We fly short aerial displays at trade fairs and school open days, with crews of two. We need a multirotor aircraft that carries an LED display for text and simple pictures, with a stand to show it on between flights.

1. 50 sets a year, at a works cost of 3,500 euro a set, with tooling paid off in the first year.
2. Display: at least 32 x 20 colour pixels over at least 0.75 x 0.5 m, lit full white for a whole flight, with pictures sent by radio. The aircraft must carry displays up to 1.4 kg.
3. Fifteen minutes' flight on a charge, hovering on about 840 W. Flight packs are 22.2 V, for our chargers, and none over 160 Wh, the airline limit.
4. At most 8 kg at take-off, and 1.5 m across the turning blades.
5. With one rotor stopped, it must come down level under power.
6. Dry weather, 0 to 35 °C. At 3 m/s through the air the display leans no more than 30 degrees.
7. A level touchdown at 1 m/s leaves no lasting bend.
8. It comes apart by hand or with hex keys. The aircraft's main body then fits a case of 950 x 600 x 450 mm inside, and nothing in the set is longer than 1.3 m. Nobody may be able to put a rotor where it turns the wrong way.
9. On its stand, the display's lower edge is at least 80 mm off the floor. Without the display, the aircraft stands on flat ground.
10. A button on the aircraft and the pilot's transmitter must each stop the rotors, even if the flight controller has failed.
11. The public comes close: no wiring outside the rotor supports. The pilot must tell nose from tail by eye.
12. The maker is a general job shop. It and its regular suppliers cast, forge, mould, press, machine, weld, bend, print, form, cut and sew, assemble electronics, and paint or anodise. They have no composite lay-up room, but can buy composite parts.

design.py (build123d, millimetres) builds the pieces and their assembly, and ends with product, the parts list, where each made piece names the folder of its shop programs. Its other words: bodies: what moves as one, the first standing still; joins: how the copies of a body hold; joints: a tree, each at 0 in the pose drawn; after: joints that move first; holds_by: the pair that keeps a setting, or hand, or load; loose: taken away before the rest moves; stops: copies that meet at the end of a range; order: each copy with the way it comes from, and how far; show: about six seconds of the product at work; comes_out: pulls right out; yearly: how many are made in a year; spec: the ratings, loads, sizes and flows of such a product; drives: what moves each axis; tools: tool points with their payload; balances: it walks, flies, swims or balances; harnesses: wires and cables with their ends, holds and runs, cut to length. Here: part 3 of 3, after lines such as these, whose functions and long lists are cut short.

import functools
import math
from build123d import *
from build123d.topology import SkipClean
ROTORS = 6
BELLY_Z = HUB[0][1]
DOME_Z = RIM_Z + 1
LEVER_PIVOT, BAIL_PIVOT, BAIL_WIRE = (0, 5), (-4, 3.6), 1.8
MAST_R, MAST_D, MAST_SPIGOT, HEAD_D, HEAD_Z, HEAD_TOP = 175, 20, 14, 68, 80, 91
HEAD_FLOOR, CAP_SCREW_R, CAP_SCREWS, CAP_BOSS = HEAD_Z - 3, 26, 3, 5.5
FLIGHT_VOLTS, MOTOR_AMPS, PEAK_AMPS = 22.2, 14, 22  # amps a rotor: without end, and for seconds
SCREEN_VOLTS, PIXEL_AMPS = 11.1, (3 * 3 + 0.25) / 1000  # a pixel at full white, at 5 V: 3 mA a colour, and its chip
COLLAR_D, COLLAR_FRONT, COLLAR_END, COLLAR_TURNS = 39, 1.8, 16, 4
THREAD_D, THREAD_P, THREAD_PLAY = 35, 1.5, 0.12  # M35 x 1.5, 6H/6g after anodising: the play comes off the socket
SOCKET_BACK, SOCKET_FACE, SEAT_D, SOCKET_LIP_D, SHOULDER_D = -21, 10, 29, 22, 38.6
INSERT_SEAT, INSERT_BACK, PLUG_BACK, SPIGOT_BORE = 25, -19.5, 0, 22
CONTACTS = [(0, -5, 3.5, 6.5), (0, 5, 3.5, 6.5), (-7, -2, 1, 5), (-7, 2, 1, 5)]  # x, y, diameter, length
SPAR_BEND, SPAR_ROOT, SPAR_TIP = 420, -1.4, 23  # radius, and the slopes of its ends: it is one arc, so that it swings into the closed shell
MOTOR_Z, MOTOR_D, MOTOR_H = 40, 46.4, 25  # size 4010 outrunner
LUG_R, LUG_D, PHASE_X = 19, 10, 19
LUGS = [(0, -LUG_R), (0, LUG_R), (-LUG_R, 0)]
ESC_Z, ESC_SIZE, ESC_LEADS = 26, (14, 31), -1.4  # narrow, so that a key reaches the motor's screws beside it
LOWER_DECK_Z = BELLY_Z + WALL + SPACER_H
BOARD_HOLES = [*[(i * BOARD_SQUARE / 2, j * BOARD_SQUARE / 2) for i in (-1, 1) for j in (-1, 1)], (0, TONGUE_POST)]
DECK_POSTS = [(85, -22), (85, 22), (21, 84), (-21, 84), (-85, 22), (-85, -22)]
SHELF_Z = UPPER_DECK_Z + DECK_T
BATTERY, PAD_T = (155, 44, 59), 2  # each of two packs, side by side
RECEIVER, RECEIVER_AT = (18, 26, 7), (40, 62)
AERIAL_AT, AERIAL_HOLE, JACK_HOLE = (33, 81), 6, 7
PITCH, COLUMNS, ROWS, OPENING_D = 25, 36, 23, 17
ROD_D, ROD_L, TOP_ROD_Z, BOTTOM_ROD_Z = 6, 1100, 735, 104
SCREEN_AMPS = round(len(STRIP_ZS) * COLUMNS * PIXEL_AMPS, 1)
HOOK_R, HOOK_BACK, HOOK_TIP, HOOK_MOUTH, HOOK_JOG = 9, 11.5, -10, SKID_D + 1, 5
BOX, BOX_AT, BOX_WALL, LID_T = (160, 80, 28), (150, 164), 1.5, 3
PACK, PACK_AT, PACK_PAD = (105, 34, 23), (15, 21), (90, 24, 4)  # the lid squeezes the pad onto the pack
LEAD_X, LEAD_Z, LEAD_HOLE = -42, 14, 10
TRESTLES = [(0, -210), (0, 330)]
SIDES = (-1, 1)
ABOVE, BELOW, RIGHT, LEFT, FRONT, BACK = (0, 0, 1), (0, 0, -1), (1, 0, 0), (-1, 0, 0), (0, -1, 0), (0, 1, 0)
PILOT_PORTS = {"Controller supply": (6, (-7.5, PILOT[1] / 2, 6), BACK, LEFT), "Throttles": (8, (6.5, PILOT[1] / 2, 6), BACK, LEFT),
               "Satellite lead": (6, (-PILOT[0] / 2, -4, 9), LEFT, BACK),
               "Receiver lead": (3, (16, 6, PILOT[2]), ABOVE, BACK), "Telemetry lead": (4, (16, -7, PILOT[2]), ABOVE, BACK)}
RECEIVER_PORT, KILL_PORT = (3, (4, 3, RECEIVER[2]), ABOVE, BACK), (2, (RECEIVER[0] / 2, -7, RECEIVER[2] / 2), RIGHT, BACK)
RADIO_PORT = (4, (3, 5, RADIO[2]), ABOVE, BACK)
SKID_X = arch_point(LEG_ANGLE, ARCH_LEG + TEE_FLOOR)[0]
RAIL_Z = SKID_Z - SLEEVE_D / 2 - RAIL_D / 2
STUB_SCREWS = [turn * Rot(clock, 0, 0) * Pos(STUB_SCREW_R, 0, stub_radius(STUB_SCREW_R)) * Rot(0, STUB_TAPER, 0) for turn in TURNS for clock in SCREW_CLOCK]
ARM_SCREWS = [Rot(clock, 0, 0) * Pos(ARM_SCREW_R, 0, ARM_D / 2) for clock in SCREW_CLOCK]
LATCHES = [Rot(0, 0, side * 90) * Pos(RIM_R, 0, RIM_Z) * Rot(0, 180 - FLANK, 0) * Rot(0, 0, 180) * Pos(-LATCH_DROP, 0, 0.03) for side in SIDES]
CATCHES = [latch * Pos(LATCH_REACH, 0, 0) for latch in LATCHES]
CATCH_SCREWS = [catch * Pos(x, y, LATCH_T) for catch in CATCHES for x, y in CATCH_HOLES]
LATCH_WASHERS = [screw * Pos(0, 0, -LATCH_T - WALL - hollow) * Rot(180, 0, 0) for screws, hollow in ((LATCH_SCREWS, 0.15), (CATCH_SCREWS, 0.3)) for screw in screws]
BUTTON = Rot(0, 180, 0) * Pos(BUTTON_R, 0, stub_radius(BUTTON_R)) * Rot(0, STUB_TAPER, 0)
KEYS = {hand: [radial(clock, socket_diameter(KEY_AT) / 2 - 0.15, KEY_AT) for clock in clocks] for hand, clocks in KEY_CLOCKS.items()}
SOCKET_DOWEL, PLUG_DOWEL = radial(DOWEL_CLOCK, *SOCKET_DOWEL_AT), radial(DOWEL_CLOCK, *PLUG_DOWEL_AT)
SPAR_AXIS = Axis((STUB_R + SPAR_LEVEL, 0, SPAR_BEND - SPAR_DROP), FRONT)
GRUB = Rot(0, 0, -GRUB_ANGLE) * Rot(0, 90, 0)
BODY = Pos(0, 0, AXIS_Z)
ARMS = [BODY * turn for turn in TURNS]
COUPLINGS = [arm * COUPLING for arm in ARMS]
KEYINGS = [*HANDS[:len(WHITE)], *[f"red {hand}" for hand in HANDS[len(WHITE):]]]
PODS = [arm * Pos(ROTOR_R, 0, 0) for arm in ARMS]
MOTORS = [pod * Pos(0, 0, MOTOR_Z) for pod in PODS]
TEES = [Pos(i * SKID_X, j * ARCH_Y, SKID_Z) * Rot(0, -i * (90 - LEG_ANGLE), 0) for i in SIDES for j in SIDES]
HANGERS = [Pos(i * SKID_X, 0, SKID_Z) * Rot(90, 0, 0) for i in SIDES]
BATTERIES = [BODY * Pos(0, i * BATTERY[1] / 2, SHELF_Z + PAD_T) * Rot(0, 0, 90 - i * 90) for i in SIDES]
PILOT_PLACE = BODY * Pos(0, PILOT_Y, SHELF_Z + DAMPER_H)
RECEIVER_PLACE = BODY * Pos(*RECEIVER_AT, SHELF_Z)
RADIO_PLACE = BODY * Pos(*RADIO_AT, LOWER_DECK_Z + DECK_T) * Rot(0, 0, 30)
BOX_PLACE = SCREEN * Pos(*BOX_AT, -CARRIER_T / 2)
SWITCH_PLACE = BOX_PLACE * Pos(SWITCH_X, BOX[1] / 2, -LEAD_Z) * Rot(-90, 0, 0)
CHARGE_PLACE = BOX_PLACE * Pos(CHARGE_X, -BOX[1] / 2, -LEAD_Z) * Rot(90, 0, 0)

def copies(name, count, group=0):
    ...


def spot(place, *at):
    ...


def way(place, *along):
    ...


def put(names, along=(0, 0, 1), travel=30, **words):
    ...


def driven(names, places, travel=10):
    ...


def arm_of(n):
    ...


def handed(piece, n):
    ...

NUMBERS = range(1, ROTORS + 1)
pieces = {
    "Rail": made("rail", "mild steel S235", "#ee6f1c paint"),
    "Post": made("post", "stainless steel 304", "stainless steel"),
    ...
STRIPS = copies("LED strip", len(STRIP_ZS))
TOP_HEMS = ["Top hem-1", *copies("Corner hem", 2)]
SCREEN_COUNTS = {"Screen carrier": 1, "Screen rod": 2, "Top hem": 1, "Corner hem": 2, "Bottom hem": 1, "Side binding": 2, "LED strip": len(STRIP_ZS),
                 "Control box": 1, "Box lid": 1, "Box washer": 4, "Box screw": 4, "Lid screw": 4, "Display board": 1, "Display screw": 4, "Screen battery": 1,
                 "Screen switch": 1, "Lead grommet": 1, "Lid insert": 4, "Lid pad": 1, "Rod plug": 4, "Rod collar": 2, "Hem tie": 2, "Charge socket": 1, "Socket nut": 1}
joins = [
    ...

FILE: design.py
    # The brass inserts are knurled, and melted in
    *[[name, "Control box-1", "press"] for name in copies("Lid insert", 4)], *[[name, arm_of(n), "press"] for n in NUMBERS for name in copies("Lug insert", len(LUGS), n - 1)],
]


def trestle_steps(k):
    """Each end is welded and polished before the painted rail joins the two."""
    a, b = 2 * k + 1, 2 * k + 2
    ends = [{"group": f"trestle end {n}", "steps": [put(f"Foot tee-{n}"), put(f"Foot-{n}", FRONT, 210), put(f"Post-{n}"), put(f"Elbow-{n}"),
                                                    put(f"Foot cap-{n}", BACK if k else FRONT)]} for n in (a, b)]
    return [{"group": f"trestle {k + 1}", "steps": [*ends, put(f"Rail-{k + 1}"), put(f"@trestle end {a}", LEFT, 60), put(f"@trestle end {b}", RIGHT, 60)]}, put(f"@trestle {k + 1}", BACK, 80)]


def socket_steps(k):
    n, at = k + 1, COUPLINGS[k]
    return {"group": f"socket {n}", "steps": [put(handed("Socket", n)), put([f"Socket insert-{n}", f"Collar ring-{n}"], way(at, *ABOVE), 40),
                                              *driven([f"Insert pin-{2 * n - 1}", *copies("Key pin", 2, k)], [at * pin for pin in (SOCKET_DOWEL, *KEYS[KEYINGS[k]])])]}


def stub_screws(side):
    return [step for step, at in zip(driven(copies("Stub screw", len(STUB_SCREWS)), STUB_SCREWS), STUB_SCREWS) if at.position.Z * side > 0]


def arm_steps(k):
    """Motor and controller go in through the pod's two mouths, and come out the same way."""
    n, arm = k + 1, ARMS[k]
    out, inward = way(arm, 1, 0, 0), way(arm, -1, 0, 0)
    swing_in = put(f"Arm spar-{n}", inward, 10, turn={"at": spot(arm, *SPAR_AXIS.position), "axis": way(arm, *BACK), "angle": SPAR_TIP})
    return [
        {"group": f"spigot {n}", "steps": [put(handed("Spigot", n)), put(f"Spigot seal-{n}", inward, 20), put(f"Plug insert-{n}", inward, 20),
                                           *driven([f"Insert pin-{2 * n}"], [COUPLINGS[k] * PLUG_DOWEL]), put(f"Collar-{n}", out, 60)]},
        {"group": f"arm {n}", "steps": [put(arm_of(n)), put(copies("Lug insert", len(LUGS), k), BELOW, 35), swing_in, put(f"@spigot {n}", inward, 40),
                                        *driven(copies("Arm screw", 4, k), [arm * at for at in ARM_SCREWS]),
                                        put(handed("Motor plate", n), BELOW, 35), put([f"Plate screw-{n}", *copies("Controller post", 2, k)], BELOW, 35),
                                        put([handed("Motor base", n), f"Motor stator-{n}", handed("Motor bell", n), f"Motor clip-{n}", *copies("Motor bearing", 2, k)]),
                                        put(copies("Motor screw", 4, k), BELOW, 35), put(f"Speed controller-{n}", BELOW, 25), put(copies("Cover post", 2, k), BELOW, 25),
                                        put(f"Pod cover-{n}", BELOW, 10), put(f"Lamp lens-{n}", BELOW, 10), put(copies("Cover screw", 2, k), BELOW, 10)]},
        put(f"@arm {n}", out, 50),
    ]


def latch_steps(n):
    return [put(names, way(LATCHES[n - 1], *ABOVE), 10) for names in (f"Latch base-{n}", copies("Latch screw", 2, n - 1), f"Latch lever-{n}")]


def latch_nuts(group):
    return [step for name in ("Latch washer", "Latch nut") for step in driven(copies(name, 4, group), LATCH_WASHERS[4 * group:])]


gear_steps = [
    put("Arch-1"), put(copies("Brace", 2), BACK), put("Arch-2", BACK), put(copies("Clamp saddle", 4)), put(copies("Clamp cap", 4), BELOW), put(copies("Clamp screw", 8), BELOW, 20),
    *[put(name, way(at, 0, 0, -1)) for name, at in zip(copies("Skid tee", 4), TEES)],
    put(copies("Skid", 2), FRONT, 500), *[put(name, way(at, 0, 0, -1), 10) for name, at in zip(copies("Set screw", 4), TEES)],
    *[put(copies(name, 4)[k::2], side, travel) for name, travel in (("Skid sleeve", 260), ("Skid plug", 15)) for k, side in enumerate((FRONT, BACK))],
]

body_steps = [
    *map(socket_steps, range(ROTORS)),
    {"group": "upper shell", "steps": [put("Upper shell-1"), put("Hatch frame-1", BELOW, 45), *latch_steps(1), *latch_steps(2), *latch_nuts(0)]},
    {"group": "lower deck", "steps": [put("Lower deck-1"), put(copies("Board post", len(BOARD_HOLES)) + copies("Deck post", len(DECK_POSTS))),
                                      put(copies("Post nut", len(BOARD_HOLES + DECK_POSTS)), BELOW, 10)]},
    # The straps are threaded on the bench, and hang open until the packs are in.
    {"group": "upper deck", "steps": [put("Upper deck-1"), put("Battery pad-1"), {"put": copies("Battery strap", 2), "in_place": "threaded"}]},
    {"group": "landing gear", "steps": gear_steps},
    put("Lower shell-1"), put("Aerial grommet-1", BELOW, 10), put("Arming button-1", way(BUTTON, 0, 0, 1), 15), put(copies("Deck spacer", 8), travel=45),
    # Sockets and lap strips are set, screwed or clamped, and cured in the open lower shell; a second glue-up closes the hub.
    *[put(f"@socket {n}", travel=40) for n in NUMBERS], *stub_screws(-1), *[put(f"Lap strip-{n}", travel=40) for n in NUMBERS],
    put("@upper shell", travel=60), *stub_screws(1), put("Dome gasket-1"),
    put("@lower deck", travel=90), put("@landing gear", BELOW), put(copies("Gear bolt", 8), travel=90),
    put("Telemetry radio-1", travel=100), put("Stub antenna-1", BELOW, 15),
    put("Distribution board-1", travel=90), put(copies("Board screw", len(BOARD_HOLES)), travel=80),
    put("@upper deck", travel=70), put(copies("Deck screw", 6), travel=70),
    put("Mast-1"), put("Satellite receiver-1"), put("Antenna cap-1"), put(copies("Cap screw", CAP_SCREWS), BELOW, 10),
    put(copies("Damper", 4), travel=60), put("Control receiver-1", travel=60), put("Flight controller-1", travel=60),
]

screen_steps = [
    {"group": "control box", "steps": [put("Control box-1"), put(copies("Lid insert", 4), BACK, 10), put("Screen switch-1"), put("Lead grommet-1", travel=10),
                                       put("Charge socket-1", BELOW, 15), put("Socket nut-1", travel=15), put("Display board-1", BACK, 40),
                                       put(copies("Display screw", 4), BACK, 40), put("Screen battery-1", BACK, 40)]},
    put("Screen carrier-1"), put("Side binding-1", LEFT, 40), put("Side binding-2", RIGHT, 40), put(TOP_HEMS, travel=40), put("Bottom hem-1", BELOW),
    put(STRIPS, FRONT, 10),
    put("Screen rod-2", RIGHT, ROD_L), put("Rod plug-3", LEFT, 15), put("Rod plug-4", RIGHT, 15), {"put": copies("Hem tie", 2), "in_place": "tied"},
    *[{"group": f"hanger {n}", "steps": [put(f"Hanger-{n}"), put(f"Swing bush-{n}", side, 15)]} for n, side in ((1, LEFT), (2, RIGHT))],
    put("@hanger 1"), put("@hanger 2"), put(copies("Rod collar", 2), BACK, 15), put("Screen rod-1", RIGHT, ROD_L), put("Rod plug-1", LEFT, 15), put("Rod plug-2", RIGHT, 15),
    {"group": "lid", "steps": [put("Box lid-1"), put("Lid pad-1", FRONT, 10)]},
    put("@control box", BACK), put(copies("Box washer", 4), FRONT, 10), put(copies("Box screw", 4), FRONT, 15), put("@lid", BACK, 10), put(copies("Lid screw", 4), BACK, 15),
]

UNHOOK = [[0, 0, HOOK_MOUTH / 2 - HOOK_TIP], [20, 0, 0], [0, 0, -50]]
aircraft_steps = [
    *body_steps,
    *[step for k in range(ROTORS) for step in arm_steps(k)],
    *[put(name, travel=70) for name in copies("Flight battery", 2)],
    {"group": "dome", "steps": [put("Dome-1"), *driven(copies("Catch", 2), CATCHES), *driven(copies("Latch screw", 4, 1), CATCH_SCREWS), *latch_nuts(1), put("Dome ring-1", BELOW, 20)]},
    put("@dome", travel=70), {"put": copies("Latch bail", 2), "in_place": "opened"},
    put([handed("Propeller", n) for n in NUMBERS]), put(copies("Propeller cap", ROTORS)), put(copies("Propeller screw", 2 * ROTORS)),
    {"group": "screen", "steps": screen_steps}, {"put": ["@screen"], "path": UNHOOK}, *driven(copies("Hanger screw", 2), [at * GRUB for at in HANGERS]),
]


def placed(steps):
    """Every copy that these steps put."""
    return [name for step in steps for name in (placed(step["steps"]) if "steps" in step else step["put"]) if name[0] != "@"]


moving = {
    "screen": [name for piece, count in SCREEN_COUNTS.items() for name in copies(piece, count)],
    **{f"rotor {n}": [handed("Motor bell", n), f"Motor clip-{n}", handed("Propeller", n), f"Propeller cap-{n}", *copies("Propeller screw", 2, n - 1)] for n in NUMBERS},
    **{f"collar {n}": [f"Collar-{n}"] for n in NUMBERS},
    **{f"{part} {n}": [f"Latch {part}-{n}"] for part in ("lever", "bail") for n in (1, 2)},
    "dome": ["Dome-1", "Dome ring-1", *copies("Catch", 2), *[name for part in ("screw", "washer", "nut") for name in copies(f"Latch {part}", 4, 1)]],
}
AIRFRAME = [name for name in placed(aircraft_steps) if not any(name in names for names in moving.values())]
LEVER_OPEN, BAIL_OPEN, DOME_LIFT = 130, 155, 80
UNLATCHED = {f"{part} {n}": angle for n in (1, 2) for part, angle in (("lever", LEVER_OPEN), ("bail", BAIL_OPEN))}
stand_steps = [*trestle_steps(0), put(copies("Tie bar", 2), BACK, 80), *trestle_steps(1), put(copies("Tie screw", 4), travel=10)]
STANDS = {"stand": placed(stand_steps)}
DEPARTURE = 1200


def flown(distance):
    return {f"leave {name}": distance for name in STANDS}


def spin(turns):
    return {f"rotor {n}": turns * (360 if n % 2 else -360) for n in NUMBERS}


def end(copy, by, place, at, out, row, **words):
    return {"on": copy, "by": by, "at": spot(place, *at), "out": way(place, *out), "row": way(place, *row), **words}


def outlet(ref):
    return {"board": "Distribution board-1", "ref": ref}


def insert_end(copy, k, z, out):
    place = COUPLINGS[k]
    return end(copy, "lead", place, (0, 0, z), (0, 0, out), BACK, pins={str(n): spot(place, x, y, z) for n, (x, y, *_) in enumerate(CONTACTS, 1)})


def port(copy, place, pins, at, out, row):
    return end(copy, f"JST GH {pins}", place, at, out, row, keyed="label")


def pilot_port(lead):
    return port("Flight controller-1", PILOT_PLACE, *PILOT_PORTS[lead])


def points(place, *rows):
    return [spot(place, *row) for row in rows]


def signal_wires(start, finish, *nets):
    """Pin to pin: red for 5 V, black for ground."""
    colours = iter(("white", "yellow", "green", "blue", "orange", "violet"))
    return [[net, f"{start}.{n}", f"{finish}.{n}", "AWG28 silicone " + ({"+5V": "red", "GND": "black"}.get(net) or next(colours)), 0.5 if net in ("+5V", "GND") else 0.01]
            for n, net in enumerate(nets, 1)]


def arm_wires(n, starts, finish):
    kinds = [("GND", "AWG14 silicone black", MOTOR_AMPS), (f"ARM{n}", "AWG14 silicone red", MOTOR_AMPS), (f"PWM{n}", "AWG26 silicone white", 0.01), (f"RETURN{n}", "AWG26 silicone black", 0.01)]
    return [[net, start, f"{finish}.{pin}", size, amps] for pin, (start, (net, size, amps)) in enumerate(zip(starts, kinds), 1)]


def rotor_harnesses(k):
    n, arm, pod = k + 1, ARMS[k], PODS[k]
    controller, edge = f"Speed controller-{n}", ESC_SIZE[0] / 2
    return [
        {"name": f"Phases {n}", "after": controller,
         "ends": {"motor": end(f"Motor stator-{n}", "lead", pod, (PHASE_X, 0, MOTOR_Z + 6), BELOW, BACK, pitch=2.6),
                  "controller": end(controller, "MR30", pod, (edge, 0, ESC_Z + ESC_LEADS), RIGHT, BACK)},
         "runs": [["motor", 32, "controller"]],
         "wires": [[f"{phase}{n}", f"motor.{pin}", f"controller.{pin}", "AWG18 silicone black", 0.82 * MOTOR_AMPS] for pin, phase in enumerate("UVW", 1)]},
        # Its slack lets the controller out of the pod's lower mouth, to be plugged and soldered.
        {"name": f"Arm {n}", "after": controller,
         "ends": {"plug": insert_end(f"Plug insert-{n}", k, PLUG_BACK, 1), "controller": end(controller, "solder", pod, (-edge, 0, ESC_Z + ESC_LEADS), LEFT, BACK, pitch=4)},
         "runs": [{"via": ["plug", 240, "controller"], "cover": "braid"}],
         "wires": arm_wires(n, [f"plug.{pin}" for pin in (1, 2, 3, 4)], "controller")},
        {"name": f"Stub {n}", "after": "Board screw-1",
         "ends": {"power": outlet(f"J{n}"), "throttle": outlet(f"J{n + 10}"), "socket": insert_end(f"Socket insert-{n}", k, INSERT_BACK, -1)},
         "holds": {"fork": {"at": spot(arm, 118, 0, -14), "along": way(arm, *RIGHT)}},
         "runs": [["power", 43, "fork"], ["throttle", 58, "fork"], {"via": ["fork", 105, "socket"], "cover": "braid"}],
         "wires": arm_wires(n, ["power.1", "power.2", "throttle.1", "throttle.2"], "socket")},
    ]


def battery_lead(n, side):
    amps = ROTORS * MOTOR_AMPS / len(BATTERIES)
    return {"name": f"Battery lead {n}", "after": "Flight battery-2",
            "ends": {"pack": end(f"Flight battery-{n}", "lead", BATTERIES[n - 1], (BATTERY[0] / 2, -11, 20), RIGHT, ABOVE, pitch=6), "board": outlet(f"J{n + 20}")},
            "runs": [["pack", 168, *points(BODY, (side * 98, -26, 4), (side * 68, -62, 8), (side * 32, -70, 24)), "board"]],
            "wires": [["GND", "pack.1", "board.1", "AWG10 silicone black", amps], ["BAT", "pack.2", "board.2", "AWG10 silicone red", amps]]}


def row_link(n):
    """Slack, fine-stranded wires from one row to the next: the screen billows and rolls up without loading their solder"""
    amps = round((len(STRIPS) - n) * COLUMNS * PIXEL_AMPS, 2)
    return {"name": f"Row link {n}", "after": STRIPS[-1],
            "ends": {"lower": {"board": STRIPS[n - 1], "ref": "J2", "out": [0, -1, 1]}, "upper": {"board": STRIPS[n], "ref": "J1", "out": [0, -1, -1]}},
            "runs": [["lower", 25, "upper"]],
            "wires": [[net, f"lower.{pin}", f"upper.{pin}", f"AWG{gauge} silicone black", load]
                      for pin, (net, gauge, load) in enumerate((("LEFT_5V", 22, amps / 2), ("GND", 18, amps), (f"DATA{COLUMNS}>DATA0", 26, 0.02), ("RIGHT_5V", 22, amps / 2)), 1)]}

def aerial(side):
    """The right one ends in a sleeve."""
    x, y = AERIAL_AT
    tip, up = Vector(spot(BODY, x + 15 + 18 * side, y, BELLY_Z - 62)), Vector(-0.3 - 0.3 * side, 0, 1)
    through = points(BODY, (x + side, y + 3, SHELF_Z - 8), (x + 0.7 * side, y, LOWER_DECK_Z), (x + 0.7 * side, y, BELLY_Z - 3))
    bare = {"runs": [["receiver", 112, *through, "tip"]]}
    sleeved = {"holds": {"neck": {"at": list(tip + 21 * up), "along": list(-up)}}, "runs": [["receiver", 97, *through, "neck"], {"via": ["neck", 25, "tip"], "cover": "shrink"}]}
    return {"name": f"Aerial {'left' if side < 0 else 'right'}", "after": "Control receiver-1",
            "ends": {"receiver": end("Control receiver-1", "U.FL", RECEIVER_PLACE, (2 * side - 4, 8, RECEIVER[2]), ABOVE, RIGHT, exit=list(BACK)),
                     "tip": {"by": "open", "body": "airframe", "at": list(tip), "out": list(up)}},
            **(bare if side < 0 else sleeved), "cables": [{"kind": "coax", "d": 1.1, "from": "receiver", "to": "tip"}]}


# Rails
#   22.2 V, 40 A in hover, 84 A rated, 132 A for seconds: two packs, each by its own lead and XT90 > main switch on the distribution board > fuse 25 A > XT60 >
#     stub loom > coupling > arm loom > speed controller 40 A > MR30 > three phases.
#   5 V, 1 A: converter ahead of the main switch, fused at both sides > flight controller > satellite receiver, control receiver, telemetry radio.
#   11.1 V, 4.1 A: screen battery > XT30 > fuse > rocker switch > two converters of 5 A on the display board.
#   5 V, twice 4 A with every pixel white: a converter > JST VH > yellow lead > links from row to row > a fuse for each left or right half row.
# Each controller takes its throttle from the flight controller, by the board and the thin pair of its looms; it senses the rotor's angle by back-EMF.
# The latching button and the receiver's kill output each open the main switch, whatever the flight controller does.
PACK_AMPS = round(5 * SCREEN_AMPS / (0.88 * SCREEN_VOLTS), 1)
harnesses = [
    *[harness for k in range(ROTORS) for harness in rotor_harnesses(k)],
    *[battery_lead(n, side) for n, side in enumerate(SIDES, 1)],
    *[{"name": name, "after": "Board screw-1",
       "ends": {"board": outlet(ref), "pilot": {**pilot_port(name), "after": "Flight battery-1"}},
       "runs": [["board", 59, *points(BODY * Pos(PILOT_PORTS[name][1][0], 0, 0), (0, 83, -20), (0, 95, -8)), "pilot"]],
       "wires": signal_wires("board", "pilot", *nets)}
      for name, ref, nets in (("Controller supply", "J8", ["+5V", "+5V", "CURRENT", "VOLTAGE", "GND", "GND"]),
                              ("Throttles", "J9", [*[f"PWM{n}" for n in NUMBERS], "GND", "GND"]))],
    {"name": "Satellite lead", "after": "Flight controller-1",
     "ends": {"module": end("Satellite receiver-1", "lead", BODY, (-MAST_R, 0, HEAD_FLOOR), BELOW, BACK, pitch=1), "pilot": pilot_port("Satellite lead")},
     "holds": {"tape": {"by": "tape", "on": "Upper deck-1", "at": spot(BODY, -50, 59, SHELF_Z + 2), "along": list(RIGHT)},
               "dab": {"by": "glue", "on": "Lap strip-3", "at": spot(BODY, -145, 20, 3), "along": list(RIGHT)}},
     "runs": [{"via": ["module", 104, spot(BODY, -MAST_R, 0, 20), "dab", 110, spot(BODY, -85, 55, -2), "tape", 29, "pilot"], "cover": "braid"}],
     "wires": signal_wires("module", "pilot", "+5V", "GNSS_TX", "GNSS_RX", "SCL", "SDA", "GND")},
    {"name": "Button lead", "after": "Board screw-1",
     "ends": {"button": end("Arming button-1", "lead", BODY * BUTTON, (0, 0, -9), BELOW, BACK, pitch=2), "board": {**outlet("J7"), "keyed": "label"}},
     "holds": {"dab": {"by": "glue", "on": "Lap strip-4", "at": spot(BODY, -145, -20.8, -3), "along": list(RIGHT)}},
     "runs": [{"via": ["button", 45, "dab", 100, spot(BODY, -90, -42, -18), "board"], "cover": "twisted"}],
     "wires": signal_wires("button", "board", "STOP", "GND")},
    {"name": "Kill lead", "after": "Board screw-1",
     "ends": {"board": {**outlet("J10"), "keyed": "label"}, "receiver": {**port("Control receiver-1", RECEIVER_PLACE, *KILL_PORT), "after": "Flight battery-1"}},
     "runs": [["board", 48, spot(BODY, 70, 52, -12), "receiver"]],
     "wires": signal_wires("board", "receiver", "KILL", "GND")},
    {"name": "Receiver lead", "after": "Flight controller-1",
     "ends": {"receiver": port("Control receiver-1", RECEIVER_PLACE, *RECEIVER_PORT), "pilot": pilot_port("Receiver lead")},
     "runs": [["receiver", 50, spot(BODY, 30, 70, 25), "pilot"]],
     "wires": signal_wires("receiver", "pilot", "+5V", "SBUS", "GND")},
    {"name": "Telemetry lead", "after": "Flight controller-1",
     "ends": {"radio": port("Telemetry radio-1", RADIO_PLACE, *RADIO_PORT), "pilot": pilot_port("Telemetry lead")},
     "runs": [["radio", 101, *points(BODY, (69, 50, 10), (34, 56, 27)), "pilot"]],
     "wires": signal_wires("radio", "pilot", "+5V", "LINK_TX", "LINK_RX", "GND")},
    *map(aerial, SIDES),
    {"name": "Screen battery lead", "after": "Screen battery-1",
     "ends": {"pack": end("Screen battery-1", "lead", BOX_PLACE, (PACK_AT[0] - PACK[0] / 2, 9, -20), LEFT, BACK, pitch=2.6), "board": {"board": "Display board-1", "ref": "J1"}},
     "runs": [["pack", 36, spot(BOX_PLACE, -46, 0, -17), "board"]],
     "wires": [["GND", "pack.1", "board.1", "AWG18 silicone black", PACK_AMPS], ["BAT", "pack.2", "board.2", "AWG18 silicone red", PACK_AMPS]]},
    {"name": "Charge lead", "after": "Screen battery-1",
     "ends": {"pack": end("Screen battery-1", "lead", BOX_PLACE, (PACK_AT[0] - PACK[0] / 2, 9, -12), LEFT, BACK, pitch=2),
              "socket": end("Charge socket-1", "solder", CHARGE_PLACE, (0, 0, -13), BELOW, RIGHT, pitch=3.5)},
     "runs": [["pack", 56, spot(BOX_PLACE, -50, -6, -7), "socket"]],
     "wires": [["GND", "pack.1", "socket.1", "AWG22 silicone black", 1], ["CHARGE", "pack.2", "socket.2", "AWG22 silicone red", 1]]},
    {"name": "Switch lead", "after": "Display screw-1",
     "ends": {"switch": end("Screen switch-1", "spade 4.8", SWITCH_PLACE, (-3.5, 0, -20), BELOW, RIGHT, pitch=7), "board": {"board": "Display board-1", "ref": "SW1"}},
     "runs": [["switch", 100, *points(BOX_PLACE, (-58, -10, -20), (-35, -16, -24), (-10, -10, -24)), "board"]],
     "wires": [["FUSED", "switch.1", "board.1", "AWG20 silicone red", PACK_AMPS], ["VIN", "switch.2", "board.2", "AWG20 silicone orange", PACK_AMPS]]},
    {"name": "Screen lead", "after": "Box screw-1",
     "ends": {"board": {"board": "Display board-1", "ref": "J2", "fitted_in_place": True}, "row": {"board": STRIPS[0], "ref": "J1", "out": [0, 1, -1]}},
     "holds": {"tie": {"tie": "Control box-1", "at": spot(BOX_PLACE, LEAD_X, -BOX[1] / 2 - 7.5, -LEAD_Z), "along": list(BELOW)},
               "hem": {"by": "tape", "on": "Bottom hem-1", "at": [6, 6.4, BOTTOM_ROD_Z], "along": [-0.6, 0, 0.8]}},
     "runs": [["board", 30, "tie"], {"via": ["tie", 197, [115, 10, 88], [96, 4, 55], [47, 4, 76], "hem"], "cover": "yellow sleeve"}, ["hem", 20, "row"]],
     "wires": [["GND", "board.4", "row.2", "AWG18 silicone black", SCREEN_AMPS], ["LEFT_5V", "board.2", "row.1", "AWG22 silicone red", SCREEN_AMPS / 2],
               ["RIGHT_5V", "board.3", "row.4", "AWG22 silicone orange", SCREEN_AMPS / 2], ["DATA>DATA0", "board.1", "row.3", "AWG22 silicone green", 0.02]]},
    *map(row_link, range(1, len(STRIPS))),
]

product = {
    "name": "Hexacopter with hanging LED mesh screen",
    "yearly": 50,
    "pieces": pieces,
    "bodies": {"airframe": AIRFRAME, **moving, **STANDS},
    "joins": joins,
    "joints": [
        *[{"name": f"leave {name}", "type": "slide", "on": "airframe", "moves": name, "at": [x, y, RAIL_Z], "axis": list(LEFT), "range": [0, DEPARTURE], "loose": True}
          for name, (x, y) in zip(STANDS, TRESTLES)],
        *[{"name": f"rotor {n}", "type": "hinge", "on": "airframe", "moves": f"rotor {n}", "at": spot(MOTORS[n - 1], 0, 0, 11), "axis": [0, 0, 1]} for n in NUMBERS],
        *[{"name": f"collar {n}", "type": "screw", "on": "airframe", "moves": f"collar {n}", "at": spot(COUPLINGS[n - 1], 0, 0, SOCKET_FACE), "axis": way(ARMS[n - 1], 1, 0, 0),
           "pitch": THREAD_P, "range": [0, 360 * COLLAR_TURNS]} for n in NUMBERS],
        *[{"name": f"lever {n}", "type": "hinge", "on": "airframe", "moves": f"lever {n}", "at": spot(BODY * at, LEVER_PIVOT[0], 0, LEVER_PIVOT[1]), "axis": way(at, *BACK),
           "range": [0, LEVER_OPEN], "holds_by": [f"Latch bail-{n}", f"Catch-{n}"], "after": {f"bail {n}": BAIL_OPEN}} for n, at in enumerate(LATCHES, 1)],
        *[{"name": f"bail {n}", "type": "hinge", "on": f"lever {n}", "moves": f"bail {n}", "at": spot(BODY * at, BAIL_PIVOT[0], 0, BAIL_PIVOT[1]), "axis": way(at, *FRONT),
           "range": [0, BAIL_OPEN], "after": {"dome": DOME_LIFT}} for n, at in enumerate(LATCHES, 1)],
        {"name": "dome", "type": "slide", "on": "airframe", "moves": "dome", "at": spot(BODY, 0, 0, DOME_Z), "axis": list(ABOVE), "range": [0, DOME_LIFT], "comes_out": True, "holds_by": "hand",
         "after": UNLATCHED},
        {"name": "swing", "type": "hinge", "on": "airframe", "moves": "screen", "at": [0, 0, TOP_ROD_Z], "axis": [1, 0, 0], "range": [-93, 93], "holds_by": "load", "after": flown(DEPARTURE)},
    ],
    "stops": [{"joint": "dome", "at": 0, "between": ["Dome ring-1", "Dome gasket-1"]},
              *[{"joint": f"collar {n}", "at": 0, "between": [f"Collar-{n}", handed("Spigot", n)]} for n in NUMBERS],
              *[{"joint": f"collar {n}", "at": 360 * COLLAR_TURNS, "between": [f"Collar-{n}", arm_of(n)]} for n in NUMBERS]],
    # 370 rpm/V is 0.026 N m an ampere: 14 A without end, 22 A at the peak; 6500 rpm under load.
    "drives": [{"joint": f"rotor {n}", "by": [f"Motor stator-{n}", handed("Motor bell", n)], "rated": 0.36, "peak": 0.57, "speed": 39000} for n in NUMBERS],
    "tools": [{"on": f"Hanger-{n}", "at": [side * SKID_X, 0, TOP_ROD_Z], "payload_kg": 0.7} for n, side in enumerate(SIDES, 1)],
    "balances": True,
    "harnesses": harnesses,
    "order": [*stand_steps, {"group": "aircraft", "steps": aircraft_steps}, put("@aircraft", travel=800)],
    "show": [
        {"move": spin(2), "seconds": 0.8},
        {"light": True, "move": {**spin(8), **flown(DEPARTURE)}, "seconds": 1.6, "steady": True},
        {"light": True, "move": {**spin(12), "swing": 16}, "seconds": 1, "steady": True},
        {"light": True, "move": {**spin(17), "swing": -16}, "seconds": 1.3, "steady": True},
        {"light": True, "move": {**spin(20), "swing": 0}, "seconds": 0.8, "steady": True},
        {"move": {**spin(25), **flown(0)}, "seconds": 1.4},
    ],
    "spec": {"grams": 10700, "volts": FLIGHT_VOLTS, "watts": 840, "run_hours": 0.25,
             # A rotor's full thrust, and half of the screen's weight at 2 g
             "loads": [{"on": "Motor base CCW-1", "newtons": 21, "way": list(ABOVE)}, {"on": "Hanger-1", "newtons": 14, "way": list(BELOW)}]},
}
